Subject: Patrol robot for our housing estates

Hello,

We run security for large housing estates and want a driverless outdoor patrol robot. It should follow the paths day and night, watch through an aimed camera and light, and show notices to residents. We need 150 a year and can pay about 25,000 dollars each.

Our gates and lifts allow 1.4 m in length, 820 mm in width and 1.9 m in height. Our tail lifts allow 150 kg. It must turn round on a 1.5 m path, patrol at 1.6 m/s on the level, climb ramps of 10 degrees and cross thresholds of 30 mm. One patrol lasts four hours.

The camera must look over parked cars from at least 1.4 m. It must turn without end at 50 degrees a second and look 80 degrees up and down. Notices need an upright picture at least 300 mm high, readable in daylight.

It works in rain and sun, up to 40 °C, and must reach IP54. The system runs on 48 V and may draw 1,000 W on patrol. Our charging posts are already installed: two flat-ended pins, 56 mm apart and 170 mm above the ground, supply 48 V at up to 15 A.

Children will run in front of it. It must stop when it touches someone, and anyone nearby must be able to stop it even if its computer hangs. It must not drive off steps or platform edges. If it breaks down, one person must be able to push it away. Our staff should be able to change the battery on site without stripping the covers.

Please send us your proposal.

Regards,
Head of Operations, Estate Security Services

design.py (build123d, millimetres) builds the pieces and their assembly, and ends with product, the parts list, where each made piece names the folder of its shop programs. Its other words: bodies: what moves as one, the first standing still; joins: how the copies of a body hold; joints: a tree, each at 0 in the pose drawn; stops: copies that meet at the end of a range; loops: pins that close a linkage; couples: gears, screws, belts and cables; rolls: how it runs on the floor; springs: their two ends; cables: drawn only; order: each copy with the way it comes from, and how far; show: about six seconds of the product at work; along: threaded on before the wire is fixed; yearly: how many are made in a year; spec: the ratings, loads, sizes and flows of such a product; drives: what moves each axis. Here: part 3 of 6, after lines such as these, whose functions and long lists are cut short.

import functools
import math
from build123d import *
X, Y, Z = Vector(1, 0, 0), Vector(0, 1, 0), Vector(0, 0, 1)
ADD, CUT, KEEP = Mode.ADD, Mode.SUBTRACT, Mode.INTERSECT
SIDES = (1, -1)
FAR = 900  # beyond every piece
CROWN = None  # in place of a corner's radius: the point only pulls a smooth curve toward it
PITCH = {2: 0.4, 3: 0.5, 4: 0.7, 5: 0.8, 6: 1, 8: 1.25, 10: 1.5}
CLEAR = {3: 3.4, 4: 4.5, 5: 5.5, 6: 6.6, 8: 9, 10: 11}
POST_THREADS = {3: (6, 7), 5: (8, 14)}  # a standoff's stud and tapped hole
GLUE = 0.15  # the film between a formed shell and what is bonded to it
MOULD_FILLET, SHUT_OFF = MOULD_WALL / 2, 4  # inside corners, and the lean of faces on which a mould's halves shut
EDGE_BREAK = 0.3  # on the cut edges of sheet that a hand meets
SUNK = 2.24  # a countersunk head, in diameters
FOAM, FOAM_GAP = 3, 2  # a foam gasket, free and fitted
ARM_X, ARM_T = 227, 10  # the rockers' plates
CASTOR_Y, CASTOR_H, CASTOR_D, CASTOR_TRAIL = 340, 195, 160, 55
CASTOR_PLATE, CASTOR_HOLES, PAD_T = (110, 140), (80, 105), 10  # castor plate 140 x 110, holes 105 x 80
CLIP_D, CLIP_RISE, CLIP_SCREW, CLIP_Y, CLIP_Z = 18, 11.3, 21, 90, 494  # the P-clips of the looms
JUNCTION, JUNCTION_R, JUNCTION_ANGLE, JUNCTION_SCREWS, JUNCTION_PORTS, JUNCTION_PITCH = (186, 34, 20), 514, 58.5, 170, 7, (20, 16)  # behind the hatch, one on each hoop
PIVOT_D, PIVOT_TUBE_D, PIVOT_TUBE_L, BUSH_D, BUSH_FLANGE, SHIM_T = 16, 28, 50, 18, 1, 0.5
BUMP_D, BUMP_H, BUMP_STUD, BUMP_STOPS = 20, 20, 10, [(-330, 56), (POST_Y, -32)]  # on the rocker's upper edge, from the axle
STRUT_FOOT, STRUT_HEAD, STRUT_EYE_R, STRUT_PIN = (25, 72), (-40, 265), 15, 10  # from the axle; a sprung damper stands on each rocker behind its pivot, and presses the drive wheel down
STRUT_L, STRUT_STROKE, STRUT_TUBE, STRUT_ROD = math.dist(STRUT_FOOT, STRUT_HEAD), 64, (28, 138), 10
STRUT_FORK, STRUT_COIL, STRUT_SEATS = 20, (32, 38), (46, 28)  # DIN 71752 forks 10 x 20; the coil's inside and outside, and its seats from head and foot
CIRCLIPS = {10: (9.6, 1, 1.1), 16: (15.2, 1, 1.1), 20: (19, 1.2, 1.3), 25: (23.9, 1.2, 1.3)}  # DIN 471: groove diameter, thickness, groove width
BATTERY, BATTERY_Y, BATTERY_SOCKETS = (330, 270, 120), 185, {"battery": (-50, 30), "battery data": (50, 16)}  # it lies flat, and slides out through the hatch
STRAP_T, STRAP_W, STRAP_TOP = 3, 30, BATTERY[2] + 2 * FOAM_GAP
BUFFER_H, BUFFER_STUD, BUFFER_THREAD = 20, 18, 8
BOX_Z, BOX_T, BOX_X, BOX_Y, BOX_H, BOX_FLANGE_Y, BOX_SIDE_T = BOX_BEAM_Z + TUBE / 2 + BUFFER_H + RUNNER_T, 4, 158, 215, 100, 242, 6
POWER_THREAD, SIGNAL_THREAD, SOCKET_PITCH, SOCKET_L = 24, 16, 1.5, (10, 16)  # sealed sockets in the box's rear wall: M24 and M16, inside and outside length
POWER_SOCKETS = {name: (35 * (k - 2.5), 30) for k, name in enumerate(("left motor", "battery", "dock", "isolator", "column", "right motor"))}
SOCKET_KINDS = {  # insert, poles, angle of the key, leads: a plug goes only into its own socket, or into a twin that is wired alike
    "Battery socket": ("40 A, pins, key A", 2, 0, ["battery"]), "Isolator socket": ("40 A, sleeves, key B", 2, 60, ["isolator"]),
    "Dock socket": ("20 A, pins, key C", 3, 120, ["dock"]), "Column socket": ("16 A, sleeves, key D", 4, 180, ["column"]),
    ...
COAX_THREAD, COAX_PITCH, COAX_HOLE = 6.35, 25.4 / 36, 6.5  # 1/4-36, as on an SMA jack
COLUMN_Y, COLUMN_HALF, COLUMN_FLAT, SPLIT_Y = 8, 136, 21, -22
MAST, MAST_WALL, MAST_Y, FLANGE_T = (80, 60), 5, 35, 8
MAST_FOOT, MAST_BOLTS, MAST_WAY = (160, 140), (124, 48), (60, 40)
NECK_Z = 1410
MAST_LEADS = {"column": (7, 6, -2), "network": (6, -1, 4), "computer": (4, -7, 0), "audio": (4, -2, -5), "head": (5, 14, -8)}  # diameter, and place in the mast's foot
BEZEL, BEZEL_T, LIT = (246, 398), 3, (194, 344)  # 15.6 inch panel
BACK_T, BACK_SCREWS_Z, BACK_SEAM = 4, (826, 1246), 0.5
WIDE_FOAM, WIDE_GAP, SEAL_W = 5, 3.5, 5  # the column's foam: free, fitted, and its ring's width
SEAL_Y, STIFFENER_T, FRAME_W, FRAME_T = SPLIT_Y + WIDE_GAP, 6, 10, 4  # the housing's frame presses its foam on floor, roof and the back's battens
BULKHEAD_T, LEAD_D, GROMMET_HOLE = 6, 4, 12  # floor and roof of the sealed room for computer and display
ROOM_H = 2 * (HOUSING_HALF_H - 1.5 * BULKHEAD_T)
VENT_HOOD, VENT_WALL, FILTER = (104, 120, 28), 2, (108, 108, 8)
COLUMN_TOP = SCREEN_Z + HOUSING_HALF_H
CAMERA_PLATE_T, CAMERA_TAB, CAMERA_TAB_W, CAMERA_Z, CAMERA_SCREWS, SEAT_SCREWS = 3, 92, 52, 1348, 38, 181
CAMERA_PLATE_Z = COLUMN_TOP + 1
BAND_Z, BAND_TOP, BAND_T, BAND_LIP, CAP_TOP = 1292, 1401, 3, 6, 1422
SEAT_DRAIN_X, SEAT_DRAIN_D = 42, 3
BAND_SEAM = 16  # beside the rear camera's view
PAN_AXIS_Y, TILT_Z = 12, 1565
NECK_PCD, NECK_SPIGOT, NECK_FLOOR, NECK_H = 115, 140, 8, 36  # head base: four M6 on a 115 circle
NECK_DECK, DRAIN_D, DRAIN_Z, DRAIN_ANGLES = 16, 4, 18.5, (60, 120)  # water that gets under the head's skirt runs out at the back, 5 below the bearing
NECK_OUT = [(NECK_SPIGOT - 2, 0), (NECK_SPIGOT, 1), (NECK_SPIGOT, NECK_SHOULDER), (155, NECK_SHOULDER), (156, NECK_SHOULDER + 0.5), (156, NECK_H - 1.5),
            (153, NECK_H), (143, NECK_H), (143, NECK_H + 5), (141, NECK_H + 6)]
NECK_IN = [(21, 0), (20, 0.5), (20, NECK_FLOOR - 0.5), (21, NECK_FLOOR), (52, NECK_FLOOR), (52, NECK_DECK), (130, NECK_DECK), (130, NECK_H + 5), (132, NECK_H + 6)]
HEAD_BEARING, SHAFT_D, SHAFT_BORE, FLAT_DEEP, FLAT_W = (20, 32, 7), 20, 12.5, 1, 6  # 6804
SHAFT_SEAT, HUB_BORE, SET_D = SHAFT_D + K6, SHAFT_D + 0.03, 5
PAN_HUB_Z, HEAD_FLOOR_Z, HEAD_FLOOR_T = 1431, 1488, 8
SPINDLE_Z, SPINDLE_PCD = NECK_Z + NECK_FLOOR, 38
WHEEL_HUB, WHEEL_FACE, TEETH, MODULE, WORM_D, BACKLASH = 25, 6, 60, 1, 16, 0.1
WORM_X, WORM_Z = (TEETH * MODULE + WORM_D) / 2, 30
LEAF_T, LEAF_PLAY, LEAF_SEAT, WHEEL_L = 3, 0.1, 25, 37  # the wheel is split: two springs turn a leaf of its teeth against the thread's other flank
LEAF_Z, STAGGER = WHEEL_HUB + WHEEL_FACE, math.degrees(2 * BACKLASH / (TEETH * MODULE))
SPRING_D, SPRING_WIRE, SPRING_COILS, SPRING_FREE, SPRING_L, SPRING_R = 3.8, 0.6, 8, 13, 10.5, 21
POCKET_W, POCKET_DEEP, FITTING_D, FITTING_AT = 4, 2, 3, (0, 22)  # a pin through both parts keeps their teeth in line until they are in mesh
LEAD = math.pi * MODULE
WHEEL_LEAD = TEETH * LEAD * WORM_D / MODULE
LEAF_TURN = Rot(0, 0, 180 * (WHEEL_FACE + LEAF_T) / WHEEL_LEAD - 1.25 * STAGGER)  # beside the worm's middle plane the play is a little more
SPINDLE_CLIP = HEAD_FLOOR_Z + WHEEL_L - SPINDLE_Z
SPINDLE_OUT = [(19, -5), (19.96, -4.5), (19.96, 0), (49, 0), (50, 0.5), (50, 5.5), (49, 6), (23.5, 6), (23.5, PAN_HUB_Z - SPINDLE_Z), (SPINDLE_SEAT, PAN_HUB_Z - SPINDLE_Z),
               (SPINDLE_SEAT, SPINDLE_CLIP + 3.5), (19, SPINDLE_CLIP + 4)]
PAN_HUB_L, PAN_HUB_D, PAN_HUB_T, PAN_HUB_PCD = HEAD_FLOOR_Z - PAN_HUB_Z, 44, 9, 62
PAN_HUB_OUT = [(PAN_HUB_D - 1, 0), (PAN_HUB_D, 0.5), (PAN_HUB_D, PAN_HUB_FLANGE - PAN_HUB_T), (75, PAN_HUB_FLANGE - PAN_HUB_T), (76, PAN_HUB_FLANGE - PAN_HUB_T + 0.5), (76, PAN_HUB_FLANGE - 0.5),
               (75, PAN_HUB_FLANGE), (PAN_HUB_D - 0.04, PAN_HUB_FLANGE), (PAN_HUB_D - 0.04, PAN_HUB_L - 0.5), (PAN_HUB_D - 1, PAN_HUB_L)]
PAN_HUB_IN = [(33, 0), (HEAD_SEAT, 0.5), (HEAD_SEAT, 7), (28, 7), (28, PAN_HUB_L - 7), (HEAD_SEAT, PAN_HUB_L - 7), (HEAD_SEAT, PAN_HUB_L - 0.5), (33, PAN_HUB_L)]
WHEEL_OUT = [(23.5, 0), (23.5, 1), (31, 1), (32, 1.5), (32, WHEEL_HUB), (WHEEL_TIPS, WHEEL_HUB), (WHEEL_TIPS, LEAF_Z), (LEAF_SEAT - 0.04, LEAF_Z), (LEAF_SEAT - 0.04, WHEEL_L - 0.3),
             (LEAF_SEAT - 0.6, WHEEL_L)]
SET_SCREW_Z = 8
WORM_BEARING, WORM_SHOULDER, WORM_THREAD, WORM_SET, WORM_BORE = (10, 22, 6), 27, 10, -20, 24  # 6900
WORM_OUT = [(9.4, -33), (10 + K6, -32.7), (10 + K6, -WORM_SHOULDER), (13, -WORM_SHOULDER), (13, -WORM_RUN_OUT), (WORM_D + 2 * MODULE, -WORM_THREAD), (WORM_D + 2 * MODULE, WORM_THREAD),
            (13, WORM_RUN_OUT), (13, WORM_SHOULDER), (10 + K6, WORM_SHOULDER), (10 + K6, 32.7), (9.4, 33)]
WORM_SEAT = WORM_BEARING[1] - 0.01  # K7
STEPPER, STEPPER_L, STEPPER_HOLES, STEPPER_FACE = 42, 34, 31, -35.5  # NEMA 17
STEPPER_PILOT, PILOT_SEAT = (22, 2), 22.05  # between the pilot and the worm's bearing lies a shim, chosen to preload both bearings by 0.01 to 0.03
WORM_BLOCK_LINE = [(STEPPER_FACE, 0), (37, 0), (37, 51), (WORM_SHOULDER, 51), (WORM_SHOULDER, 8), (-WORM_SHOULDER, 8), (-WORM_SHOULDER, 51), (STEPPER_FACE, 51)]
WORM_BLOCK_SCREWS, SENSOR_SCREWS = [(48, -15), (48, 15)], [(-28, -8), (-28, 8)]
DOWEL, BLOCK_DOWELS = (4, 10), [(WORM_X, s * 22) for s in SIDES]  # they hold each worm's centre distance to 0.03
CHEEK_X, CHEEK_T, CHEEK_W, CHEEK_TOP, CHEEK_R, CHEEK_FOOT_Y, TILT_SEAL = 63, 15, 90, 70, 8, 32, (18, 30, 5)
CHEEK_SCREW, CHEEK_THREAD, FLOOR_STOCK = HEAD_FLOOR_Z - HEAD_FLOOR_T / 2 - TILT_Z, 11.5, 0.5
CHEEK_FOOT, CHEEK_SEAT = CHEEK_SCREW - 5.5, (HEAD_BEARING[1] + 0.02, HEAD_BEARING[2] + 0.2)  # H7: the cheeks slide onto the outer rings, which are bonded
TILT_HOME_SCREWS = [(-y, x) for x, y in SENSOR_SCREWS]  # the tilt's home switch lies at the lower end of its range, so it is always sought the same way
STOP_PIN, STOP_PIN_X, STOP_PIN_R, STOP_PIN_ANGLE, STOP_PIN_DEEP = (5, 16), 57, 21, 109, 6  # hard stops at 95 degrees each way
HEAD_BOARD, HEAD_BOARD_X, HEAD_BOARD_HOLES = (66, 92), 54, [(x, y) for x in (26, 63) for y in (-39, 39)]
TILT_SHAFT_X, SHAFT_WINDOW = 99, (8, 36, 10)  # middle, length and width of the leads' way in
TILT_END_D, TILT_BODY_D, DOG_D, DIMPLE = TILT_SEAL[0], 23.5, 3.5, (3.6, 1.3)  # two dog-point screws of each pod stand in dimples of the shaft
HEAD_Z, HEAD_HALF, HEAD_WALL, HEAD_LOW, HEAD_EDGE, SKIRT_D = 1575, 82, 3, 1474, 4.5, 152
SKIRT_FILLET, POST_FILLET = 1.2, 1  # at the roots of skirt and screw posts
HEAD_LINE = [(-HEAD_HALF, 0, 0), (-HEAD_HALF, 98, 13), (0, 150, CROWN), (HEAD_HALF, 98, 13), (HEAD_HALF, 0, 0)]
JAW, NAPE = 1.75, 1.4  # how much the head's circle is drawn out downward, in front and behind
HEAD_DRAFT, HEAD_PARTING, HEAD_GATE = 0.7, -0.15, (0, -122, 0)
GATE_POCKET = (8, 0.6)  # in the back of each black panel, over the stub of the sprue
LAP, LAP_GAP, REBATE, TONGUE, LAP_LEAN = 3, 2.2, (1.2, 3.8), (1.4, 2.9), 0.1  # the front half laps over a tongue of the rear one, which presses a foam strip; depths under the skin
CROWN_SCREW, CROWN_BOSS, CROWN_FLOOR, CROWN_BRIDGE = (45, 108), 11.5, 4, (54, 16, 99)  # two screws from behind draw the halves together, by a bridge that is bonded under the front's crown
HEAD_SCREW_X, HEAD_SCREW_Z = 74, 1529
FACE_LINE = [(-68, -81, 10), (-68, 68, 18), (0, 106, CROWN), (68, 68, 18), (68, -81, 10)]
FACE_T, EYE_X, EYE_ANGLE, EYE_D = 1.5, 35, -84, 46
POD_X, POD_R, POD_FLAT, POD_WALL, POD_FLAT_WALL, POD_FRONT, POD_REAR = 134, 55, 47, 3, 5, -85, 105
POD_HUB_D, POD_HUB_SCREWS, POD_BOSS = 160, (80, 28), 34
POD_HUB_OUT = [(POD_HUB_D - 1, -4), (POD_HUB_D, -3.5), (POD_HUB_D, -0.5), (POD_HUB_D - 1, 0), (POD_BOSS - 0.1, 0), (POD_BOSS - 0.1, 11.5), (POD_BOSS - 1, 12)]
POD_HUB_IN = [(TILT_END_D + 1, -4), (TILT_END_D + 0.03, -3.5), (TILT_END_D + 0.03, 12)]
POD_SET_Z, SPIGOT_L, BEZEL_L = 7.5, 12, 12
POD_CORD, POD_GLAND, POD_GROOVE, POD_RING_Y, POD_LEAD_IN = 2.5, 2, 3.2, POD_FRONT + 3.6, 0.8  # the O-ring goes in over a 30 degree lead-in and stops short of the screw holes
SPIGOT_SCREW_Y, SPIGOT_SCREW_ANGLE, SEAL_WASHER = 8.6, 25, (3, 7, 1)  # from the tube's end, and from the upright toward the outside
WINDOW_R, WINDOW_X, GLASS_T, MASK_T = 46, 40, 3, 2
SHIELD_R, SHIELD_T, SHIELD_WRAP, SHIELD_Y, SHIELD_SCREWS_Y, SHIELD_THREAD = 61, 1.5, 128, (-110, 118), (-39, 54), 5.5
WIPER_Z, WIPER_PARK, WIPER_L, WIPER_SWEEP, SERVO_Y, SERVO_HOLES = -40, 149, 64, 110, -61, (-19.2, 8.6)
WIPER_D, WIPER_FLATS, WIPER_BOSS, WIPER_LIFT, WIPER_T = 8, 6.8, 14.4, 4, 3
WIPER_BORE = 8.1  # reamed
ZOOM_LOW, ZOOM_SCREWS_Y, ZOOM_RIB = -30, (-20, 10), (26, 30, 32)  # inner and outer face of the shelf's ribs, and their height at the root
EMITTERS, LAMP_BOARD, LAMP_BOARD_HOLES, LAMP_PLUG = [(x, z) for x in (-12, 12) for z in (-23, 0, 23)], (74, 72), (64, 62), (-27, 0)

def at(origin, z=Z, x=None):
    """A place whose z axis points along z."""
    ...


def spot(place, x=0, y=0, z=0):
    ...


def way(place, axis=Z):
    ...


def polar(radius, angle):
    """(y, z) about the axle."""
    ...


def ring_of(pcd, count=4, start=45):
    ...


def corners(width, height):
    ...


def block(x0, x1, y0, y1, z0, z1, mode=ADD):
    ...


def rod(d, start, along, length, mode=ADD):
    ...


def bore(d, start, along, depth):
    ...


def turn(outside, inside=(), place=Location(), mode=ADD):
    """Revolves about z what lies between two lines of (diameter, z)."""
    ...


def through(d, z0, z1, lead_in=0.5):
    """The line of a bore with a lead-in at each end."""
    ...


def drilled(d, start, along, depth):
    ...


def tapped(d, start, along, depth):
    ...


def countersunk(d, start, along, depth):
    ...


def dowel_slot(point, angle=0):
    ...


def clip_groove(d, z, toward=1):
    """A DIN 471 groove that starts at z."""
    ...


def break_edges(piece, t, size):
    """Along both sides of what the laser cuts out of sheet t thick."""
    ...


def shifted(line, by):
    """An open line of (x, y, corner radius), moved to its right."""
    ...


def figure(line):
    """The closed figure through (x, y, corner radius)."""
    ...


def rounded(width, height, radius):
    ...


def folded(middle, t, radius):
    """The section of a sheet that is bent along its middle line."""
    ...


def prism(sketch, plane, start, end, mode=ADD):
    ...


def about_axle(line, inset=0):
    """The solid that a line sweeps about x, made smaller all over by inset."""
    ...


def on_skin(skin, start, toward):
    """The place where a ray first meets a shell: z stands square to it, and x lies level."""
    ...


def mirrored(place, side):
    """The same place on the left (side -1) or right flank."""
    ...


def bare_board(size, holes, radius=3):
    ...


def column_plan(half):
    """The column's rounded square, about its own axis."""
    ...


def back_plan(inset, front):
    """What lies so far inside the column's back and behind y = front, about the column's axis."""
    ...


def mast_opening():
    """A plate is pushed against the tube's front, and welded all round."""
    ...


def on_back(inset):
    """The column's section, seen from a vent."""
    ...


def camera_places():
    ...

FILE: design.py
def make_camera_plate():
    root, t = CAMERA_TAB - 12, CAMERA_PLATE_T
    with BuildPart() as plate:
        with BuildSketch():
            add(column_plan(COLUMN_HALF - 10))
            with PolarLocations(root + 40, 4):
                Rectangle(80, CAMERA_TAB_W + 8, mode=CUT)
            mast_opening()
            with Locations(corners(SEAT_SCREWS, SEAT_SCREWS)):
                Circle(3 / 2, mode=CUT)
            with Locations([(s * 64, 58) for s in SIDES]):  # the cameras' leads go down here
                Circle(12, mode=CUT)
        extrude(amount=t)
        tab = folded([(root, t / 2), (CAMERA_TAB, t / 2), (CAMERA_TAB, CAMERA_Z - CAMERA_PLATE_Z + 22)], t, 3)
        for angle in (0, 90, 180, 270):
            prism(tab, Plane.XZ.rotated((0, 0, angle)), -CAMERA_TAB_W / 2, CAMERA_TAB_W / 2)
        for place in camera_places():
            for d, x in ((12, 0), (3, CAMERA_SCREWS / 2), (3, -CAMERA_SCREWS / 2)):
                bore(d, spot(place, x), -way(place), t)
    return plate.part


def make_band_seat():
    ledge, top = CAMERA_PLATE_Z + CAMERA_PLATE_T - COLUMN_TOP, BAND_Z - COLUMN_TOP
    with BuildPart() as seat:
        prism(column_plan(COLUMN_HALF), Plane.XY, 0.5, top)
        prism(column_plan(COLUMN_HALF - BAND_T - 1), Plane.XY, top, top + BAND_LIP)  # locates the band
        prism(column_plan(COLUMN_HALF - 9), Plane.XY, 0, ledge, CUT)
        prism(column_plan(COLUMN_HALF - 8), Plane.XY, ledge + 4, FAR, CUT)
        prism(column_plan(COLUMN_HALF - 25), Plane.XY, 0, FAR, CUT)
        for x, y in corners(SEAT_SCREWS, SEAT_SCREWS):
            bore(CLEAR[3], (x, y, 0), Z, top)
        for s in SIDES:
            bore(SEAT_DRAIN_D, (s * SEAT_DRAIN_X, -COLUMN_HALF, ledge + 5), Y, 12)
    return seat.part


def make_band():
    half = COLUMN_HALF - 0.5 - BAND_T / 2
    with BuildPart() as band:
        line = [(BAND_SEAM - 0.2, half), (-half, half), (-half, -half), (half, -half), (half, half), (BAND_SEAM + 0.2, half)]  # its ends meet at the back
        prism(folded(line, BAND_T, half - COLUMN_FLAT - BAND_T / 2), Plane.XY, 0, BAND_TOP - BAND_Z - 2 * FOAM_GAP)
    return band.part


def make_cap():
    top = CAP_TOP - BAND_TOP
    with BuildPart() as cap:
        prism(column_plan(COLUMN_HALF), Plane.XY, 0, top)
        fillet(cap.edges().group_by(Axis.Z)[-1], 8)
        prism(column_plan(COLUMN_HALF - BAND_T - 1), Plane.XY, -BAND_LIP, 0)  # locates the band
        prism(column_plan(COLUMN_HALF - 8), Plane.XY, -BAND_LIP, top - 4, CUT)
        bore(NECK_SPIGOT + 0.6, (0, PAN_AXIS_Y - COLUMN_Y, 0), Z, top)
    return cap.part


# ================================================================ pan and tilt
def neck_drains():
    return [Rot(0, 0, angle) * at((NECK_OUT[4][0] / 2, 0, DRAIN_Z), X) for angle in DRAIN_ANGLES]


def make_neck():
    with BuildPart() as neck:
        turn(NECK_OUT, NECK_IN)
        for d, holes in ((CLEAR[6], ring_of(NECK_PCD, start=0)), (4, ring_of(SPINDLE_PCD))):
            for x, y in holes:
                bore(d, (x, y, 0), Z, NECK_DECK)
        for place in neck_drains():
            bore(DRAIN_D, place.position, -way(place), 16)
    return neck.part


def flat(z):
    """Where a set screw bears, on the +y side of a shaft."""
    block(-SHAFT_D, SHAFT_D, SHAFT_D / 2 - FLAT_DEEP, SHAFT_D, z - FLAT_W / 2, z + FLAT_W / 2, CUT)


SPINDLE_FLATS = [HEAD_FLOOR_Z + SET_SCREW_Z - SPINDLE_Z]
TILT_FLAT, DIMPLE_X = SET_SCREW_Z - CHEEK_X, POD_X - POD_FLAT + POD_SET_Z


def make_spindle():
    with BuildPart() as spindle:
        turn(SPINDLE_OUT, through(SHAFT_BORE, SPINDLE_OUT[0][1], SPINDLE_OUT[-1][1]))
        clip_groove(SHAFT_D, SPINDLE_CLIP)
        flat(*SPINDLE_FLATS)
        for x, y in ring_of(SPINDLE_PCD):
            bore(CLEAR[4], (x, y, 0), Z, 6)
    return spindle.part


TILT_END = [(SHAFT_SEAT, CHEEK_X + HEAD_BEARING[2]), (TILT_END_D, CHEEK_X + HEAD_BEARING[2] + 2), (TILT_END_D, TILT_SHAFT_X - 2), (TILT_END_D - 1.5, TILT_SHAFT_X)]
TILT_SHOULDER = WHEEL_L - CHEEK_X  # the worm wheel lies between this and its bearing; the other bearing has a shoulder of its own
TILT_SHAFT_OUT = [*[(d, -z) for d, z in TILT_END[::-1]], (SHAFT_SEAT, TILT_SHOULDER), (TILT_BODY_D, TILT_SHOULDER), (TILT_BODY_D, CHEEK_X), (SHAFT_SEAT, CHEEK_X), *TILT_END]


def make_tilt_shaft():
    with BuildPart() as shaft:
        turn(TILT_SHAFT_OUT, through(SHAFT_BORE, -TILT_SHAFT_X, TILT_SHAFT_X))
        flat(TILT_FLAT)
        for s, z in corners(2, 2 * DIMPLE_X):
            bore(DIMPLE[0], (0, s * (TILT_END_D / 2 - DIMPLE[1]), z), Y * s, 2 * DIMPLE[1])
        bore(STOP_PIN[0], (0, 0, STOP_PIN_X), -X, TILT_BODY_D)
        with BuildSketch(Plane.XZ):
            with Locations((0, SHAFT_WINDOW[0])):
                SlotOverall(*SHAFT_WINDOW[1:], rotation=90)
        extrude(amount=-SHAFT_D, mode=CUT)
    return shaft.part


def make_pan_hub():
    with BuildPart() as hub:
        turn(PAN_HUB_OUT, PAN_HUB_IN)
        for x, y in ring_of(PAN_HUB_PCD):
            bore(CLEAR[4], (x, y, 0), Z, PAN_HUB_L)
    return hub.part


def floor_plate():
    with BuildPart() as floor:
        with BuildSketch():
            RectangleRounded(2 * (CHEEK_X + FLOOR_STOCK), CHEEK_W, 5)
            for d, holes in ((PAN_HUB_D, [(0, 0)]), (4, ring_of(PAN_HUB_PCD)), (3, SENSOR_SCREWS), (CLEAR[4], WORM_BLOCK_SCREWS)):
                with Locations(holes):
                    Circle(d / 2, mode=CUT)
        extrude(amount=-HEAD_FLOOR_T)
    return floor.part


def make_head_floor():
    """Its top lies at z = 0; the cheeks are screwed to its milled ends."""
    with BuildPart() as floor:
        add(floor_plate())
        block(-CHEEK_X, CHEEK_X, -FAR, FAR, -FAR, FAR, KEEP)
        for s, y in corners(2, 2 * CHEEK_FOOT_Y):
            tapped(4, (s * CHEEK_X, y, -HEAD_FLOOR_T / 2), X * -s, CHEEK_THREAD)
        for x, y in BLOCK_DOWELS:
            bore(DOWEL[0], (x, y, 0), -Z, HEAD_FLOOR_T)
    return floor.part


def stop_pins():
    return [polar(-STOP_PIN_R, s * STOP_PIN_ANGLE)[::-1] for s in SIDES]


def cheek_screws():
    return [(CHEEK_SCREW, s * CHEEK_FOOT_Y) for s in SIDES]


def make_cheek():
    """About the tilt axis: x is up, and the inner face lies at z = 0."""
    seat, deep = CHEEK_SEAT
    with BuildPart() as cheek:
        block(CHEEK_FOOT, CHEEK_TOP, -CHEEK_W / 2, CHEEK_W / 2, -CHEEK_T, 0)
        fillet(cheek.edges().filter_by(Axis.Z).group_by(Axis.X)[-1], CHEEK_R)
        turn([(TILT_SEAL[1], -CHEEK_T), (TILT_SEAL[1], -deep), (seat, -deep), (seat, -0.4), (seat + 0.8, 0)], mode=CUT)
        for x, y in TILT_HOME_SCREWS + HEAD_BOARD_HOLES:
            tapped(3, (x, y, 0), -Z, 8)
        for x, y in WORM_BLOCK_SCREWS + cheek_screws():
            countersunk(4, (x, y, -CHEEK_T), Z, CHEEK_T)
        for d, holes in ((STOP_PIN[0], stop_pins()), (DOWEL[0], BLOCK_DOWELS)):
            for x, y in holes:
                bore(d, (x, y, 0), -Z, CHEEK_T)
        for s in SIDES:
            tapped(3, (HEAD_SCREW_Z - TILT_Z, s * CHEEK_W / 2, CHEEK_X - HEAD_SCREW_X), -Y * s, 10)
    return cheek.part


def make_worm_block():
    """A length of channel. About the wheel's axis: the worm lies along y."""
    with BuildPart() as channel:
        prism(figure([(y, z, 0) for y, z in WORM_BLOCK_LINE]), Plane.YZ, WORM_X - STEPPER / 2, WORM_X + STEPPER / 2)
        far_end = WORM_SHOULDER + WORM_BEARING[2]
        turn([(PILOT_SEAT, STEPPER_FACE), (PILOT_SEAT, -far_end), (WORM_SEAT, -far_end), (WORM_SEAT, far_end), (18, far_end), (18, far_end + 10)], place=at((WORM_X, 0, WORM_Z), Y), mode=CUT)
        for x, z in corners(STEPPER_HOLES, STEPPER_HOLES):
            bore(CLEAR[3], (WORM_X + x, STEPPER_FACE, WORM_Z + z), Y, FAR)  # the far wall lets the key through
        for d, holes in ((4, WORM_BLOCK_SCREWS), (DOWEL[0], BLOCK_DOWELS[:1])):
            for x, y in holes:
                bore(d, (x, y, 0), Z, 8)
        prism(dowel_slot(BLOCK_DOWELS[1], 90), Plane.XY, 0, 8, CUT)
    return channel.part


def worm_groove():
    """(radius, half width) of the thread's groove, at its root and beyond its crest."""
    slope, half = math.tan(math.radians(20)), LEAD / 4 + BACKLASH / 4
    return [(WORM_D / 2 + up, half + up * slope) for up in (-1.25 * MODULE, 1.3 * MODULE)]


@functools.cache
def make_worm():
    (root, narrow), (crest, wide) = worm_groove()
    section = Face(Wire.make_polygon([(root, 0, -narrow), (crest, 0, -wide), (crest, 0, wide), (root, 0, narrow)]))
    one_turn = Solid.sweep(section, Wire([Edge.make_helix(LEAD, LEAD, WORM_D / 2)]), is_frenet=True)
    with BuildPart() as worm:
        turn(WORM_OUT)
        for k in range(-4, 5):
            add(Pos(0, 0, (k - 0.5) * LEAD) * one_turn, mode=CUT, clean=False)
        drilled(5, (0, 0, WORM_OUT[0][1]), Z, WORM_BORE)  # NEMA 17 shaft
        bore(3, (0, 0, WORM_SET), -X, WORM_D)
    return worm.part


def wheel_teeth():
    pitch_r = TEETH * MODULE / 2
    base_r, root_r, tip_r = pitch_r * math.cos(math.radians(20)), pitch_r - 1.25 * MODULE, pitch_r + MODULE
    involute = lambda r: math.tan(math.acos(base_r / r)) - math.acos(base_r / r)
    half = lambda r: (LEAD / 4 - BACKLASH / 4) / pitch_r + involute(pitch_r) - involute(r)
    point = lambda r, a: (r * math.cos(a), r * math.sin(a))
    with BuildSketch() as sketch:
        with BuildLine():
            for a in (2 * math.pi * k / TEETH for k in range(TEETH)):
                for s in SIDES:
                    ThreePointArc(*[point(r, a + s * half(r)) for r in (root_r, pitch_r, tip_r)])
                Line(point(tip_r, a - half(tip_r)), point(tip_r, a + half(tip_r)))
                Line(point(root_r, a + half(root_r)), point(root_r, a + 2 * math.pi / TEETH - half(root_r)))
        make_face()
    return sketch.face()


def toothed(z0, z1):
    """The wheel's slanted teeth between two levels."""
    twist = 360 * (z1 - z0) / WHEEL_LEAD
    add(Pos(0, 0, z0) * Rot(0, 0, -twist / 2) * Solid.extrude_linear_with_rotation(wheel_teeth(), (0, 0, 0), Z * (z1 - z0), twist))


def spring_pockets(end):
    """The middle lines of two T-shaped pockets: the spring lies in the stem, and bears on the flat wall of the bar."""
    bar, tip = end * (SPRING_L - POCKET_W) / 2, -end * (SPRING_L / 2 + 1)
    return [[(Vector(SPRING_R + x, y) * s) for x, y in ((0, tip), (0, bar), (POCKET_W / 2, bar), (-POCKET_W / 2, bar))] for s in SIDES]


def pocket_springs(end, turned=Location()):
    with BuildSketch() as sketch:
        for a, b in (pair for line in spring_pockets(end) for pair in (line[:2], line[2:])):
            SlotCenterPoint((a + b) / 2, b, POCKET_W)
    prism(turned * sketch.sketch, Plane.XY, LEAF_Z - POCKET_DEEP, LEAF_Z + POCKET_DEEP, CUT)
    bore(FITTING_D, spot(turned, *FITTING_AT, WHEEL_HUB), Z, WHEEL_FACE + LEAF_T)


@functools.cache
def make_worm_wheel():
    with BuildPart() as wheel:
        turn(WHEEL_OUT[:5])
        toothed(WHEEL_HUB, LEAF_Z)
        turn(WHEEL_OUT[7:])
        turn(through(HUB_BORE, 0, WHEEL_L), mode=CUT)
        clip_groove(LEAF_SEAT, LEAF_Z + LEAF_T + LEAF_PLAY)
        pocket_springs(1)
        bore(SET_D, (0, 0, SET_SCREW_Z), Y, SHAFT_D)
        drilled(6.1, (-16, 0, SET_SCREW_Z), X, 3)  # the home magnet
    return wheel.part


@functools.cache
def make_wheel_leaf():
    with BuildPart() as leaf:
        toothed(LEAF_Z, LEAF_Z + LEAF_T)
        turn(through(LEAF_SEAT, LEAF_Z, LEAF_Z + LEAF_T, 0.3), mode=CUT)
        pocket_springs(-1, LEAF_TURN.inverse())
    return leaf.part


def make_head_board():
    return bare_board(HEAD_BOARD, [(x - HEAD_BOARD_X, y) for x, y in HEAD_BOARD_HOLES])


# ================================================================ head shells, about the middle of the head's circle
@functools.cache
def above_slope(z, lean=HEAD_DRAFT, y=0):
    """What lies over a plane through y and z that rises toward -y."""
    with BuildPart() as room:
        with Locations(Location((0, y, z), (-lean, 0, 0))):
            Box(FAR, FAR, FAR, align=(Align.CENTER, Align.CENTER, Align.MIN))
    return room.part


@functools.cache
def head_skin(stretch, inset=0):
    """A crowned drum, drawn out below the axis; its sides and floor lean in toward -y by the draft."""
    drum, lean = about_axle(HEAD_LINE, inset), math.tan(math.radians(HEAD_DRAFT))
    with BuildPart() as skin:
        for angle, keep, height in ((90, Keep.TOP, 1), (-90, Keep.BOTTOM, stretch)):
            half = split(Rot(angle, 0, 0) * drum, Plane.XY, keep, mode=Mode.PRIVATE)
            add(half.transform_geometry(Matrix([[1, lean, 0, 0], [0, 1, 0, 0], [0, 0, height, 0], [0, 0, 0, 1]])))
        add(above_slope(HEAD_LOW - HEAD_Z + inset), mode=KEEP)
        block(0, FAR, -FAR, 5, -FAR, FAR, KEEP)
        floor = skin.faces().sort_by(Axis.Z)[0]
        fillet([edge for edge in floor.edges() if edge.center().X > 1 and edge.center().Y < 0], HEAD_EDGE - inset)
        mirror(about=Plane.YZ)
    return skin.part


def face_outline(grow=0):
    return figure(shifted([(0, FACE_LINE[0][1], 0), *FACE_LINE, (0.1, FACE_LINE[0][1], 0)], -grow)[1:-1])


def eye(side):
    return mirrored(on_skin(head_skin(JAW), (EYE_X, *polar(FAR, EYE_ANGLE)), (0, *polar(-1, EYE_ANGLE))), side)


SKIRT_Z = NECK_Z + NECK_H + 1 - HEAD_Z


def skirt_root(shape, inset=0):
    """The edges in which the skirt meets the head's floor."""
    return [edge for edge in shape.edges() if abs(edge.center().Z - HEAD_LOW + HEAD_Z - inset) < 2 and all(abs(math.hypot((edge @ k).X, (edge @ k).Y) - SKIRT_D / 2 + inset) < 0.01 for k in (0, 0.5, 1))]


def head_body(stretch):
    """A half of the head before it is hollowed; it looks toward -y."""
    with BuildPart() as body:
        rod(SKIRT_D, (0, 0, SKIRT_Z - 2), Z, 35)
        add(above_slope(SKIRT_Z), mode=KEEP)
        add(head_skin(stretch))
        block(-FAR, FAR, 0, FAR, -FAR, FAR, CUT)
        fillet(skirt_root(body), SKIRT_FILLET)
        with BuildPart(mode=CUT):  # the black panel lies flush in this
            prism(face_outline(0.3), Plane.XZ, 0, FAR)
            add(head_skin(stretch, FACE_T), mode=CUT)
    return body.part


def head_section(inset):
    """What the head's skin shuts in at the seam."""
    floor = HEAD_LOW - HEAD_Z
    side = [(HEAD_HALF, floor, HEAD_EDGE), (SKIRT_D / 2, floor, SKIRT_FILLET), (SKIRT_D / 2, SKIRT_Z - 3, 0)]
    return figure(shifted([(-x, z, r) for x, z, r in side[::-1]] + HEAD_LINE[1:-1] + side, inset))


def seam_strip(depths, y0, y1, lean=0):
    """It follows the seam between two depths under the skin, and narrows from y0 to y1."""
    with BuildPart() as strip:
        for depth, s, mode in zip(depths, SIDES, (ADD, CUT)):
            loft([Plane.XZ.offset(-y) * head_section(inset) for y, inset in ((y0, depth), (y1, depth + s * lean))], ruled=True, mode=mode)
    return strip.part

def round_the_shaft():
    """Takes away what lies level with the tilt shaft's ways, or below the skirt."""
    half = SHAFT_D / 2 + 1.7
    block(-FAR, FAR, -FAR, FAR, TILT_Z - HEAD_Z - half, TILT_Z - HEAD_Z + half, CUT)
    block(-FAR, FAR, -FAR, FAR, -FAR, SKIRT_Z + 0.2, CUT)


def head_tongue():
    """What the rear half has beyond the parting: the tongue, and two pads on which the crown screws stop the halves."""
    with BuildPart() as tongue:
        add(seam_strip(TONGUE, HEAD_PARTING, LAP, LAP_LEAN))
        round_the_shaft()
        for s in SIDES:
            turn([(5.6, HEAD_PARTING), (5.6, -HEAD_PARTING)], [(CLEAR[3], HEAD_PARTING), (CLEAR[3], -HEAD_PARTING)], at((s * CROWN_SCREW[0], 0, CROWN_SCREW[1]), Y))
    return tongue.part


def head_rebate():
    """It runs out under the skirt's edge on a slant."""
    with BuildPart() as rebate:
        add(seam_strip(REBATE, 0, -LAP - LAP_GAP, LAP_LEAN))
        add(above_slope(SKIRT_Z, SHUT_OFF, -LAP - LAP_GAP), mode=KEEP)
    return rebate.part


def head_room(front):
    """The room inside, less the screw posts and the rear's crown bosses, with the ways of neck and tilt shaft."""
    with BuildPart() as room:
        add(head_skin(JAW if front else NAPE, HEAD_WALL))
        with BuildSketch(Plane.XZ.offset(CHEEK_W / 2)):
            with Locations([(s * (HEAD_SCREW_X + 4.5), HEAD_SCREW_Z - HEAD_Z) for s in SIDES]):
                RectangleRounded(20, 11, 4)
        extrude(amount=90, taper=-HEAD_DRAFT, mode=CUT)
        fillet(room.edges(Select.NEW), POST_FILLET)
        if not front:
            with BuildSketch(Plane.XZ.offset(-6)):
                with Locations([(s * CROWN_SCREW[0], CROWN_SCREW[1]) for s in SIDES]):
                    Circle(CROWN_BOSS / 2)
                    Rectangle(CROWN_BOSS, 12, align=(Align.CENTER, Align.MIN))
            extrude(amount=61, taper=-HEAD_DRAFT, mode=CUT)
            fillet([edge for edge in room.edges(Select.NEW) if edge.center().Y < 0], POST_FILLET)
        add(head_ways())
        block(-FAR, FAR, 0, FAR, -FAR, FAR, CUT)
        fillet(skirt_root(room, HEAD_WALL), SKIRT_FILLET + HEAD_WALL)
        if front:
            add(head_rebate())
    return room.part


def head_ways():
    with BuildPart() as ways:
        rod(SKIRT_D - 2 * HEAD_WALL, (0, 0, SKIRT_Z - 15), Z, 48)
        add(above_slope(SKIRT_Z - 1, SHUT_OFF, -SKIRT_D / 2), mode=KEEP)
        rod(SHAFT_D + 3, (-HEAD_HALF - 5, 0, TILT_Z - HEAD_Z), X, 2 * HEAD_HALF + 10)
    return ways.part


def head_holes(front):
    with BuildPart() as holes:
        for s in SIDES:
            turn([(CLEAR[3], 0), (CLEAR[3], 4), (6, 4), (8, 104)], place=at((s * HEAD_SCREW_X, -CHEEK_W / 2, HEAD_SCREW_Z - HEAD_Z), -Y))
            if front:
                turn([(EYE_D, -8), (EYE_D + 2.4, 14)], place=at(spot(eye(s), z=-4), -Y))
            else:
                turn([(CLEAR[3], -HEAD_PARTING), (CLEAR[3], CROWN_FLOOR), (7.4, CROWN_FLOOR), (8.6, 64)], place=at((s * CROWN_SCREW[0], 0, CROWN_SCREW[1]), -Y))
    return holes.part


def head_shell(front):
    with BuildPart() as shell:
        add(head_body(JAW if front else NAPE))
        add([head_room(front), head_holes(front)], mode=CUT)
        block(-FAR, FAR, HEAD_PARTING, FAR, -FAR, FAR, CUT)
        if not front:
            add(head_tongue())
    return shell.part


def make_head_front():
    return head_shell(True)


def make_crown_bridge():
    (half, deep, low), (x, z) = CROWN_BRIDGE, CROWN_SCREW
    with BuildPart() as bridge:
        prism(figure([(-half, low, 0), (0, low + 21, CROWN), (half, low, 0), (half, low + 30, 0), (-half, low + 30, 0)]), Plane.XZ, -HEAD_PARTING, deep)
        add(head_skin(JAW, HEAD_WALL + GLUE), mode=KEEP)
        add(seam_strip((REBATE[0], REBATE[1] + GLUE), 0, -LAP - LAP_GAP - GLUE), mode=CUT)
        for s in SIDES:
            bore(2.4, (s * x, 0, z), -Y, deep)
    return bridge.part


def make_head_rear():
    return head_shell(False)


def head_panel(stretch):
    with BuildPart() as panel:
        prism(face_outline(), Plane.XZ, 0, FAR)
        add(head_skin(stretch, -0.2), mode=KEEP)
        add(head_skin(stretch, FACE_T), mode=CUT)
        d, deep = GATE_POCKET
        bore(d, spot(on_skin(head_skin(stretch, FACE_T), (0, -FAR, 0), Y), z=deep), Y, FACE_T)
    return panel.part


def make_face_panel():
    with BuildPart() as face:
        add(head_panel(JAW))
        for s in SIDES:
            bore(EYE_D + 0.4, spot(eye(s), z=2), -way(eye(s)), 12)
    return face.part


def make_nape_panel():
    return head_panel(NAPE)


def make_eye_ring():
    with BuildPart() as ring:
        turn([(EYE_D - 6, -9), (EYE_D - 6, -3), (EYE_D, -3), (EYE_D, -0.5), (EYE_D - 1, 0)], [(16.1, -9), (16.1, -2), (EYE_D - 5, -2), (EYE_D - 5, 0)])
    return ring.part


# ================================================================ pods, about the point where their axis meets the tilt axis; x points outward
def pod_section(radius, flat_x):
    """Seen along the pod; the flat lies toward the head."""
    with BuildSketch() as sketch:
        Circle(radius)
        with Locations((-flat_x, 0)):
            Rectangle(FAR, FAR, align=(Align.MIN, Align.CENTER), mode=KEEP)
        fillet(sketch.vertices(), 4)
    return sketch.sketch


def pod_bore(inset=0):
    return pod_section(POD_R - POD_WALL - inset, POD_FLAT - POD_FLAT_WALL - inset)


def pod_profile():
    with BuildSketch() as sketch:
        Circle(SHIELD_R)
        with Locations((SHIELD_R / 2, 0)):
            Rectangle(SHIELD_R, 10, mode=KEEP)  # the rib that carries the sun shield
        add(pod_section(POD_R, POD_FLAT))
        add(pod_bore(), mode=CUT)
    return sketch.sketch


def window(inset=0):
    with BuildSketch() as sketch:
        Circle(WINDOW_R - inset)
        Rectangle(2 * (WINDOW_X - inset), FAR, mode=KEEP)
        fillet(sketch.vertices(), 12 - inset)
    return sketch.sketch


SPIGOT_SCREWS_Y = (POD_FRONT + SPIGOT_SCREW_Y, POD_REAR - SPIGOT_SCREW_Y)


def spigot_screws(*ends):
    """On the tube's outside, above and below."""
    x, z = polar(1, SPIGOT_SCREW_ANGLE)
    return [at((POD_R * x, y, s * POD_R * z), (x, 0, s * z)) for y in ends for s in SIDES]


def spigot_pilots(turned=Location()):
    for place in spigot_screws(SPIGOT_SCREWS_Y[0]):
        bore(2.3, spot(turned * place), -way(turned * place), 9.7)


def make_pod_tube():
    with BuildPart() as tube:
        prism(pod_profile(), Plane.XZ, -POD_REAR, -POD_FRONT)
        bore(POD_BOSS, (-POD_FLAT, 0, 0), X, 20)
        for y, z in corners(*POD_HUB_SCREWS):
            bore(4, (-POD_FLAT, y, z), X, 10)
        for y in SHIELD_SCREWS_Y:
            tapped(3, (SHIELD_R, y, 0), -X, SHIELD_THREAD)
        for place in spigot_screws(*SPIGOT_SCREWS_Y):
            bore(CLEAR[3], place.position, -way(place), 2 * POD_WALL)
        for y, inward in ((POD_FRONT, Y), (POD_REAR, -Y)):
            extrude(Plane.XZ.offset(-y) * offset(pod_bore(), POD_LEAD_IN, mode=Mode.PRIVATE), 2 * POD_LEAD_IN, dir=inward, taper=30, mode=CUT)
    return tube.part


def make_pod_hub():
    with BuildPart() as hub:
        turn(POD_HUB_OUT, POD_HUB_IN)
        for y, x in corners(*POD_HUB_SCREWS):
            countersunk(4, (x, y, POD_HUB_OUT[0][1]), Z, 5)
        bore(SET_D, (0, -POD_BOSS, POD_SET_Z), Y, 2 * POD_BOSS)
    return hub.part


def make_sun_shield():
    with BuildPart() as shield:
        with BuildSketch(Plane.XZ.offset(-SHIELD_Y[1])):
            Circle(SHIELD_R + SHIELD_T)
            Circle(SHIELD_R, mode=CUT)
            gap = FAR * math.tan(math.radians(180 - SHIELD_WRAP))
            Polygon((0, 0), (-FAR, gap), (-FAR, -gap), align=None, mode=CUT)
        extrude(amount=SHIELD_Y[1] - SHIELD_Y[0])
        break_edges(shield, SHIELD_T, EDGE_BREAK)
        for y in SHIELD_SCREWS_Y:
            bore(CLEAR[3], (0, y, 0), X, FAR)
    return shield.part


def pod_plug(length, edge):
    """What closes a tube's front end."""
    with BuildPart() as plug:
        prism(pod_section(POD_R, POD_FLAT), Plane.XZ, -POD_FRONT, length - POD_FRONT)
        fillet(plug.edges().group_by(Axis.Y)[0], edge)
        prism(pod_bore(0.3), Plane.XZ, -POD_FRONT - SPIGOT_L, -POD_FRONT)
        prism(pod_bore() - pod_bore(POD_GLAND), Plane.XZ, -POD_RING_Y - POD_GROOVE / 2, -POD_RING_Y + POD_GROOVE / 2, CUT)
        spigot_pilots()
    return plug.part


def pod_bezel():
    front = BEZEL_L - POD_FRONT
    with BuildPart() as bezel:
        add(pod_plug(BEZEL_L, 2.5))
        for inset, deep in ((0, GLASS_T), (3, GLASS_T + MASK_T), (5, FAR)):
            prism(window(inset), Plane.XZ, front - deep, front, CUT)
    return bezel.part


def make_lamp_bezel():
    with BuildPart() as bezel:
        add(pod_bezel())
        for x, z in corners(*LAMP_BOARD_HOLES):
            bore(2.3, (x, POD_FRONT + SPIGOT_L, z), -Y, 10)
    return bezel.part


def make_camera_bezel():
    """For the pod on -x, so that here x points toward the head."""
    with BuildPart() as bezel:
        add(Rot(0, 180, 0) * pod_bezel())
        block(-30, 30, POD_FRONT + 4, 22, ZOOM_LOW - 3, ZOOM_LOW)  # the camera's shelf
        inner, outer, high = ZOOM_RIB
        for s in SIDES:  # its ribs, rooted in the spigot's wall
            prism(figure([(POD_FRONT + 4, ZOOM_LOW, 0), (22, ZOOM_LOW, 0), (22, ZOOM_LOW + 3, 0), (POD_FRONT + SPIGOT_L, ZOOM_LOW + high, 0), (POD_FRONT + 4, ZOOM_LOW + high, 0)]), Plane.YZ, *sorted((s * inner, s * outer)))
            block(s * inner, s * (WINDOW_X - 4), POD_FRONT + 4, POD_FRONT + SPIGOT_L, ZOOM_LOW, ZOOM_LOW + high)
        rod(WIPER_BOSS, (0, POD_FRONT - BEZEL_L, WIPER_Z), Y, BEZEL_L + SPIGOT_L)  # the wiper spindle's bearing
        for x in SERVO_HOLES:
            block(x - 2.3, x + 2.3, POD_FRONT + 4, SERVO_Y - 2.5, WIPER_Z - 3.5, ZOOM_LOW - 1)
            bore(1.7, (x, SERVO_Y, WIPER_Z), -Y, 9)
        for y in ZOOM_SCREWS_Y:
            bore(CLEAR[3], (0, y, ZOOM_LOW), -Z, 3)
        turn([(WIPER_BORE + 1.2, 0), (WIPER_BORE, 0.6), (WIPER_BORE, BEZEL_L + SPIGOT_L + 5)], place=at((0, POD_FRONT - BEZEL_L, WIPER_Z), Y), mode=CUT)
        spigot_pilots(Rot(0, 180, 0))
    return bezel.part


def make_pod_cap():
    with BuildPart() as cap:
        add(pod_plug(15, 3))
        prism(window(5), Plane.XZ, 0, 11 - POD_FRONT, CUT)
    return cap.part


def make_camera_mask():
    with BuildPart() as mask:
        with BuildSketch():
            add(window(3.3))
            Circle(23, mode=CUT)
            with Locations((0, WIPER_Z - 3)):
                SlotCenterToCenter(6, WIPER_BOSS + 0.8, rotation=90, mode=CUT)
        extrude(amount=MASK_T)
    return mask.part


def make_lamp_mask():
    with BuildPart() as mask:
        with BuildSketch():
            add(window(3.3))
            with Locations(EMITTERS):
                Circle(20.1 / 2, mode=CUT)
        extrude(amount=MASK_T)
    return mask.part


def make_lamp_board():
    return bare_board(LAMP_BOARD, corners(*LAMP_BOARD_HOLES), 6)


WIPER_STEM = SERVO_Y - 10.8 - POD_FRONT + BEZEL_L  # from the servo's collar to the glass's face
WIPER_SCREW_Z, WIPER_RING_Z, WIPER_TOP = 9 - WIPER_STEM, -19, WIPER_LIFT + WIPER_T - 0.2
WIPER_GROOVE, WIPER_GROOVE_W, WIPER_SOCKET, WIPER_THREAD = 5.6, 2, 4.7, 14
WIPER_OUT = [(WIPER_D - 1, 0.3 - WIPER_STEM), (WIPER_D - 0.05, 1.3 - WIPER_STEM), (WIPER_D - 0.05, 0.5), (10, 0.5), (10, WIPER_LIFT), (WIPER_D - 0.05, WIPER_LIFT), (WIPER_D - 0.05, WIPER_TOP)]


def make_wiper_spindle():
    """The glass's face lies at z = 0."""
    low, high = (WIPER_RING_Z + s * WIPER_GROOVE_W / 2 for s in (-1, 1))
    with BuildPart() as spindle:
        turn(WIPER_OUT)
        turn([(WIPER_D, low), (WIPER_D, high)], [(WIPER_GROOVE, low), (WIPER_GROOVE, high)], mode=CUT)
        bore(WIPER_SOCKET, (0, 0, -WIPER_STEM), Z, 3.2)  # the centre screw draws this onto the servo's 4.8 mm splines, which cut their own grooves
        turn([(2.4, -WIPER_STEM), (2.4, WIPER_SCREW_Z), (5 - PITCH[5], WIPER_SCREW_Z), (5 - PITCH[5], WIPER_TOP)], mode=CUT)
        bore(5, (0, 0, WIPER_TOP), -Z, WIPER_THREAD)  # the arm's screw closes the bore
        for s in SIDES:
            block(-WIPER_D, WIPER_D, s * WIPER_FLATS / 2, s * WIPER_D, WIPER_LIFT, WIPER_TOP, CUT)
    return spindle.part


def make_wiper_arm():
    with BuildPart() as arm:
        with BuildSketch():
            Circle(6.5)
            add(figure([(0, -4.2, 0), (WIPER_L, -2.5, 2), (WIPER_L, 2.5, 2), (0, 4.2, 0)]))
            with BuildSketch(mode=CUT):  # fits the spindle's flats
                Circle(WIPER_D / 2 + 0.1)
                Rectangle(WIPER_L, WIPER_FLATS + 0.2, mode=KEEP)
        extrude(amount=WIPER_T)
    return arm.part


def make_wiper_blade():
    """Its lip is 0.4 longer than the way to the glass, and bends over."""
    with BuildPart() as blade:
        half = [(0.3, -0.4, 0), (0.6, 2, 0), (2, 2, 0), (2, WIPER_LIFT, 0)]
        prism(figure(half + [(-y, z, 0) for y, z, _ in half[::-1]]), Plane.YZ, 18, WIPER_L - 2)
    return blade.part


# ================================================================ standard parts
@functools.cache
def socket_screw(d, length):  # ISO 4762
    head = {2: 3.8, 3: 5.5, 4: 7, 5: 8.5, 6: 10, 6.35: 9.5, 8: 13, 10: 16}[d]
    with BuildPart() as screw:
        turn([(0.78 * d, -length), (d, 0.12 * d - length), (d, 0), (head, 0), (head, 0.9 * d), (0.9 * head, d)])
        key_socket(0.8 * d, d, 0.55 * d)
    return screw.part


@functools.cache
def button_screw(d, length):  # ISO 7380
    head, high = {3: 5.7, 4: 7.6, 5: 9.5, 6: 10.5}[d], 0.55 * d
    with BuildPart() as screw:
        turn([(0.78 * d, -length), (d, 0.12 * d - length), (d, 0), (head, 0), (head, 0.15 * high), (0.88 * head, 0.5 * high), (0.68 * head, 0.8 * high), (0.45 * head, high)])
        key_socket(0.62 * d, high, 0.6 * high)
    return screw.part


@functools.cache
def sunk_screw(d, length):  # ISO 10642
    with BuildPart() as screw:
        turn([(0.8 * d, -length), (d, 0.1 * d - length), (d, (1 - SUNK) * d / 2), (SUNK * d, 0)])
        key_socket(0.62 * d, 0, 0.44 * d)
    return screw.part


@functools.cache
def set_screw(d, length):  # ISO 4026
    with BuildPart() as screw:
        turn([(0.78 * d, -length), (d, 0.12 * d - length), (d, 0)])
        key_socket(d / 2, 0, 0.48 * d)
    return screw.part


def make_dog_screw():  # ISO 4028 M5 x 8
    with BuildPart() as screw:
        turn([(DOG_D, -8), (DOG_D, -6.5), (SET_D, -6.2), (SET_D, 0)])
        key_socket(SET_D / 2, 0, 0.48 * SET_D)
    return screw.part


@functools.cache
def tapping_screw(d, length):
    with BuildPart() as screw:
        turn([(0.2 * d, -length), (d, 0.8 * d - length), (d, 0), (1.9 * d, 0), (1.9 * d, 0.48 * d), (1.25 * d, 0.83 * d)])
        for angle in (0, 90):
            with Locations(Location((0, 0, 0.83 * d), (0, 0, angle))):
                Box(d, 0.22 * d, 0.9 * d, mode=CUT)
    return screw.part


def key_socket(across, top, deep):
    prism(hexagon(across), Plane.XY, top - deep, top + 1, CUT)


def hexagon(across):
    with BuildSketch() as sketch:
        RegularPolygon(across / 2, 6, major_radius=False)
    return sketch.sketch


@functools.cache
def make_post_nut():  # ISO 4032 M5
    with BuildPart() as nut:
        prism(hexagon(8), Plane.XY, 0, 4.7)
        bore(5, (0, 0, 0), Z, 4.7)
    return nut.part


def make_loom_clip():
    """The bundle runs along y."""
    with BuildPart() as clip:
        rod(2 * CLIP_RISE, (0, -6, CLIP_RISE), Y, 12)
        block(0, CLIP_SCREW + 6, -6, 6, 0, 1.8)
        bore(CLIP_D, (0, -6, CLIP_RISE), Y, 12)
        bore(5.3, (CLIP_SCREW, 0, 0), Z, 2)
    return clip.part


def make_wiper_ring():  # O-ring 5.5 x 1.5, stretched 2% and squeezed 17%
    with BuildPart() as ring:
        Torus((WIPER_GROOVE + 1.5) / 2, 1.5 / 2)
    return ring.part


@functools.cache
def make_pod_ring():
    with BuildPart() as ring:
        with BuildSketch():
            add(pod_bore(POD_GLAND - POD_CORD) - pod_bore(POD_GLAND))
        extrude(amount=POD_CORD / 2, both=True)
        fillet(ring.edges().filter_by(Axis.Z, reverse=True), 0.48 * POD_CORD)
    return ring.part


def make_battery_pad():
    with BuildPart() as pad:
        block(-STRAP_W / 2, STRAP_W / 2, 15 - BATTERY[1] / 2, BATTERY[1] / 2 - 15, -2 * FOAM, 0)
    return pad.part


def make_lid_gasket():
    with BuildPart() as gasket:
        with BuildSketch():
            Rectangle(2 * (BOX_X + BOX_SIDE_T) - 1, 2 * (BOX_Y + 2 * BOX_T) + 11)
            Rectangle(2 * BOX_X + 1, 2 * (BOX_Y + 2 * BOX_T) + 1, mode=CUT)
        extrude(amount=-FOAM)
    return gasket.part


def make_column_gasket():
    """A closed ring on the housing's frame."""
    width, high = 2 * (COLUMN_HALF - BACK_T) - STIFFENER_T, ROOM_H + BULKHEAD_T
    with BuildPart() as gasket:
        prism(rounded(width + SEAL_W, high + SEAL_W, 3 + SEAL_W) - rounded(width - SEAL_W, high - SEAL_W, 3), Plane.XY, -WIDE_FOAM, 0)
    return gasket.part


def make_bulkhead_gasket():
    """On the edge of floor or roof, against the column's back."""
    with BuildPart() as gasket:
        prism(back_plan(BACK_T + WIDE_GAP - WIDE_FOAM, SEAL_Y) - back_plan(BACK_T + WIDE_GAP, SPLIT_Y), Plane.XY, 0, BULKHEAD_T)
    return gasket.part


def make_band_gasket():
    with BuildPart() as gasket:
        prism(column_plan(COLUMN_HALF - 0.5) - column_plan(COLUMN_HALF - 0.5 - BAND_T), Plane.XY, 0, FOAM)
    return gasket.part


def make_mast_plug():
    with BuildPart() as foam:
        prism(rounded(*MAST_WAY, 10), Plane.XY, 0, FLANGE_T)
        for d, x, y in MAST_LEADS.values():
            bore(d, (x, y, 0), Z, FLANGE_T)
    return foam.part


def make_filter():
    width, high, t = FILTER
    with BuildPart() as mat:
        prism(on_back(BACK_T) - on_back(BACK_T + t), Plane.XZ, -high / 2, high / 2)
        block(-width / 2, width / 2, -FAR, FAR, -FAR, FAR, KEEP)
    return mat.part


def make_display_gasket():
    with BuildPart() as gasket:
        with BuildSketch():
            Rectangle(LIT[0] + 20, LIT[1] + 20)
            Rectangle(LIT[0] + 10, LIT[1] + 10, mode=CUT)
        extrude(amount=FOAM)
    return gasket.part


def seam_gasket(*box):
    """A length of the strip that lies in the front half's rebate; the tongue squeezes it by 27%."""
    with BuildPart() as gasket:
        add(seam_strip((TONGUE[0], TONGUE[0] + 2), -LAP - LAP_GAP, FOAM - LAP - LAP_GAP))
        round_the_shaft()
        block(*box, KEEP)
    return gasket.part


def make_crown_gasket():
    """Above the tilt shaft."""
    return seam_gasket(-FAR, FAR, -FAR, FAR, TILT_Z - HEAD_Z, FAR)


def make_jaw_gasket():
    """From the tilt shaft down to the skirt's edge."""
    return seam_gasket(0, FAR, -FAR, FAR, -FAR, TILT_Z - HEAD_Z)


@functools.cache
def sleeve(inner, outer, z0, z1):
    with BuildPart() as ring:
        turn([(outer, z0), (outer, z1)], [(inner, z0), (inner, z1)] if inner else ())
    return ring.part


@functools.cache
def standoff(d, length):
    """Hexagon standoff with a stud below z = 0."""
    with BuildPart() as post:
        prism(hexagon({3: 5.5, 5: 8}[d]), Plane.XY, 0, length)
        rod(d, (0, 0, 0), -Z, POST_THREADS[d][0])
        bore(d, (0, 0, length), -Z, POST_THREADS[d][1])
    return post.part


def inner_ring(d, outside, width):
    return sleeve(d, d + 0.32 * (outside - d), 0, width)


def outer_ring(d, outside, width):
    return sleeve(d + 0.32 * (outside - d) + 0.6, outside, 0, width)


def shaft_seal(d, outside, width):
    with BuildPart() as seal:
        turn([(outside, 0), (outside, width)], [(d + 1, 0), (d, 0.6 * width), (d + 1, 0.8 * width), (d + 3, 0.8 * width), (d + 3, 0.3 * width), (outside - 3, 0.3 * width), (outside - 3, width)])
    return seal.part


def circlip(d):  # DIN 471
    groove, t, _ = CIRCLIPS[d]
    with BuildPart() as clip:
        with BuildSketch():
            with Locations((-0.02 * d, 0)):
                Circle(groove / 2 + 0.06 * d + 0.8)
            Circle(groove / 2, mode=CUT)
            with Locations((0, d / 2)):
                Rectangle(0.1 * d, d, mode=CUT)
        extrude(amount=t)
    return clip.part


def make_pivot_bush():
    with BuildPart() as bush:
        turn([(BUSH_D - 0.8, -16), (BUSH_D, -15.2), (BUSH_D, 0), (24, 0), (24, BUSH_FLANGE)], [(PIVOT_D, -16), (PIVOT_D, BUSH_FLANGE)])
    return bush.part


def grommet(hole, t, lead=6):
    with BuildPart() as ring:
        lip = hole + min(6, hole / 5)
        turn([(lip - 2, -t - 2), (lip, -t), (hole, -t), (hole, 0), (lip, 0), (lip - 2, 2)], through(lead, -t - 2, 2))
    return ring.part


def make_buffer():
    with BuildPart() as buffer:
        turn([(6, -BUFFER_STUD), (6, 0), (25, 0), (25, 2), (23, 6), (23, BUFFER_H - 6), (25, BUFFER_H - 2), (25, BUFFER_H)])
        bore(6, (0, 0, BUFFER_H), -Z, BUFFER_THREAD)
    return buffer.part


def make_bump_stop():
    with BuildPart() as stop:
        turn([(6, -BUMP_STUD), (6, 0), (BUMP_D, 0), (BUMP_D, BUMP_H)])
    return stop.part


@functools.cache
def wall_socket(kind):
    """A keyed socket that is screwed into the wall on an O-ring; the keys of the several codings differ only in their angle"""
    (inside, outside), (_, poles, key, _), d = SOCKET_L, SOCKET_KINDS[kind], socket_thread(kind)
    with BuildPart() as socket:
        turn([(d, -inside), (d, 0), (d - 4, 0), (d - 4, outside)])
        prism(hexagon(d + 3), Plane.XY, 0, 4)
        bore(d - 7, (0, 0, outside), -Z, 3)
        rod(2, (*polar((d - 7) / 2, key), outside), -Z, 3)
        for x, y in ring_of(0.6 * (d - 8), poles):
            bore(min(d / 8, (d - 8) / poles), (x, y, outside), -Z, 7)
    return socket.part


def socket_thread(kind):
    return POWER_THREAD if SOCKET_KINDS[kind][3][0] in POWER_SOCKETS else SIGNAL_THREAD


@functools.cache
def coax_socket():
    """A 50 ohm feed-through, whose nut draws its flange and O-ring against the wall."""
    inside, outside = SOCKET_L
    with BuildPart() as socket:
        turn([(COAX_THREAD, -inside), (COAX_THREAD, outside)])
        prism(hexagon(11), Plane.XY, 0, 3)
    return socket.part


def make_coax_nut():
    with BuildPart() as nut:
        prism(hexagon(8), Plane.XY, 0, 2)
        bore(COAX_THREAD, (0, 0, 0), Z, 2)
    return nut.part


def junction_ports():
    """Two rows."""
    return [(JUNCTION_PITCH[0] * (k - (JUNCTION_PORTS - 1) / 2), s * JUNCTION_PITCH[1] / 2) for k in range(JUNCTION_PORTS) for s in SIDES]


def make_junction_box():
    with BuildPart() as box:
        prism(rounded(*JUNCTION[:2], 4), Plane.XY, 0, JUNCTION[2])
        for x, y in junction_ports():
            turn([(10, JUNCTION[2]), (10, JUNCTION[2] + 5)], place=Pos(x, y, 0))
        for s in SIDES:
            bore(5, (s * JUNCTION_SCREWS / 2, 0, 0), Z, 9)
    return box.part


def make_castor_plate():
    with BuildPart() as plate:
        with BuildSketch():
            RectangleRounded(*CASTOR_PLATE, 10)
            with Locations(corners(*CASTOR_HOLES)):
                Circle(CLEAR[10] / 2, mode=CUT)
        extrude(amount=-4)
        turn([(14, -25.8), (21, -22.2), (14, -22.2), (14, -10.3), (79, -10.3), (62, -4)])  # upper race and king pin
    return plate.part


def make_castor_fork():
    axle = CASTOR_D / 2 - CASTOR_H
    with BuildPart() as fork:
        prism(folded([(-31.5, -CASTOR_H), (-31.5, -20), (31.5, -20), (31.5, -CASTOR_H)], 4, 6), Plane.XZ, -CASTOR_D, CASTOR_D)
        prism(figure([(-43, -17, 0), (-43, -32, 0), (CASTOR_TRAIL, axle - 24, 16), (CASTOR_TRAIL + 20, axle, 14), (43, -17, 0)]), Plane.YZ, -50, 50, KEEP)
        turn([(86, -18), (79, -10.5)])  # lower race
        bore(14.2, (0, 0, 0), -Z, 30)
        rod(12, (-36, CASTOR_TRAIL, axle), X, 72)
        for s in SIDES:
            prism(hexagon(19), Plane((s * 33.5, CASTOR_TRAIL, axle), Y, X * s), 0, 7)
    return fork.part


def make_castor_wheel():
    with BuildPart() as wheel:
        half = [(25, 29.3), (25, 8), (106, 8), (106, 18), (122, 18), (122, 20), (CASTOR_D - 12, 20), (CASTOR_D, 13)]
        turn([(d, -z) for d, z in half] + half[::-1], [(12.2, -29.3), (12.2, 29.3)])
    return wheel.part


def strut_end(seat):
    """A fork about its pin, which lies along x, and a seat for the coil."""
    half = STRUT_FORK / 2
    block(-half, half, -half, half, -half - 2, STRUT_SEATS[1])
    rod(STRUT_COIL[1] + 2, (0, 0, seat), -Z, 3)
    block(-ARM_T / 2 - 0.15, ARM_T / 2 + 0.15, -half, half, -STRUT_FORK, STRUT_FORK, CUT)
    bore(STRUT_PIN, (-half, 0, 0), X, STRUT_FORK)

def make_strut_body():
    """From the pin at its head; the valve's coil stands out behind."""
    d, length = STRUT_TUBE
    with BuildPart() as body:
        strut_end(STRUT_SEATS[0])
        turn([(d, STRUT_FORK + 2), (d, length)])
        rod(20, (0, 0, STRUT_SEATS[0] - 14), Y, 44)
        bore(STRUT_ROD + 0.1, (0, 0, length), -Z, STRUT_STROKE + 20)
    return body.part
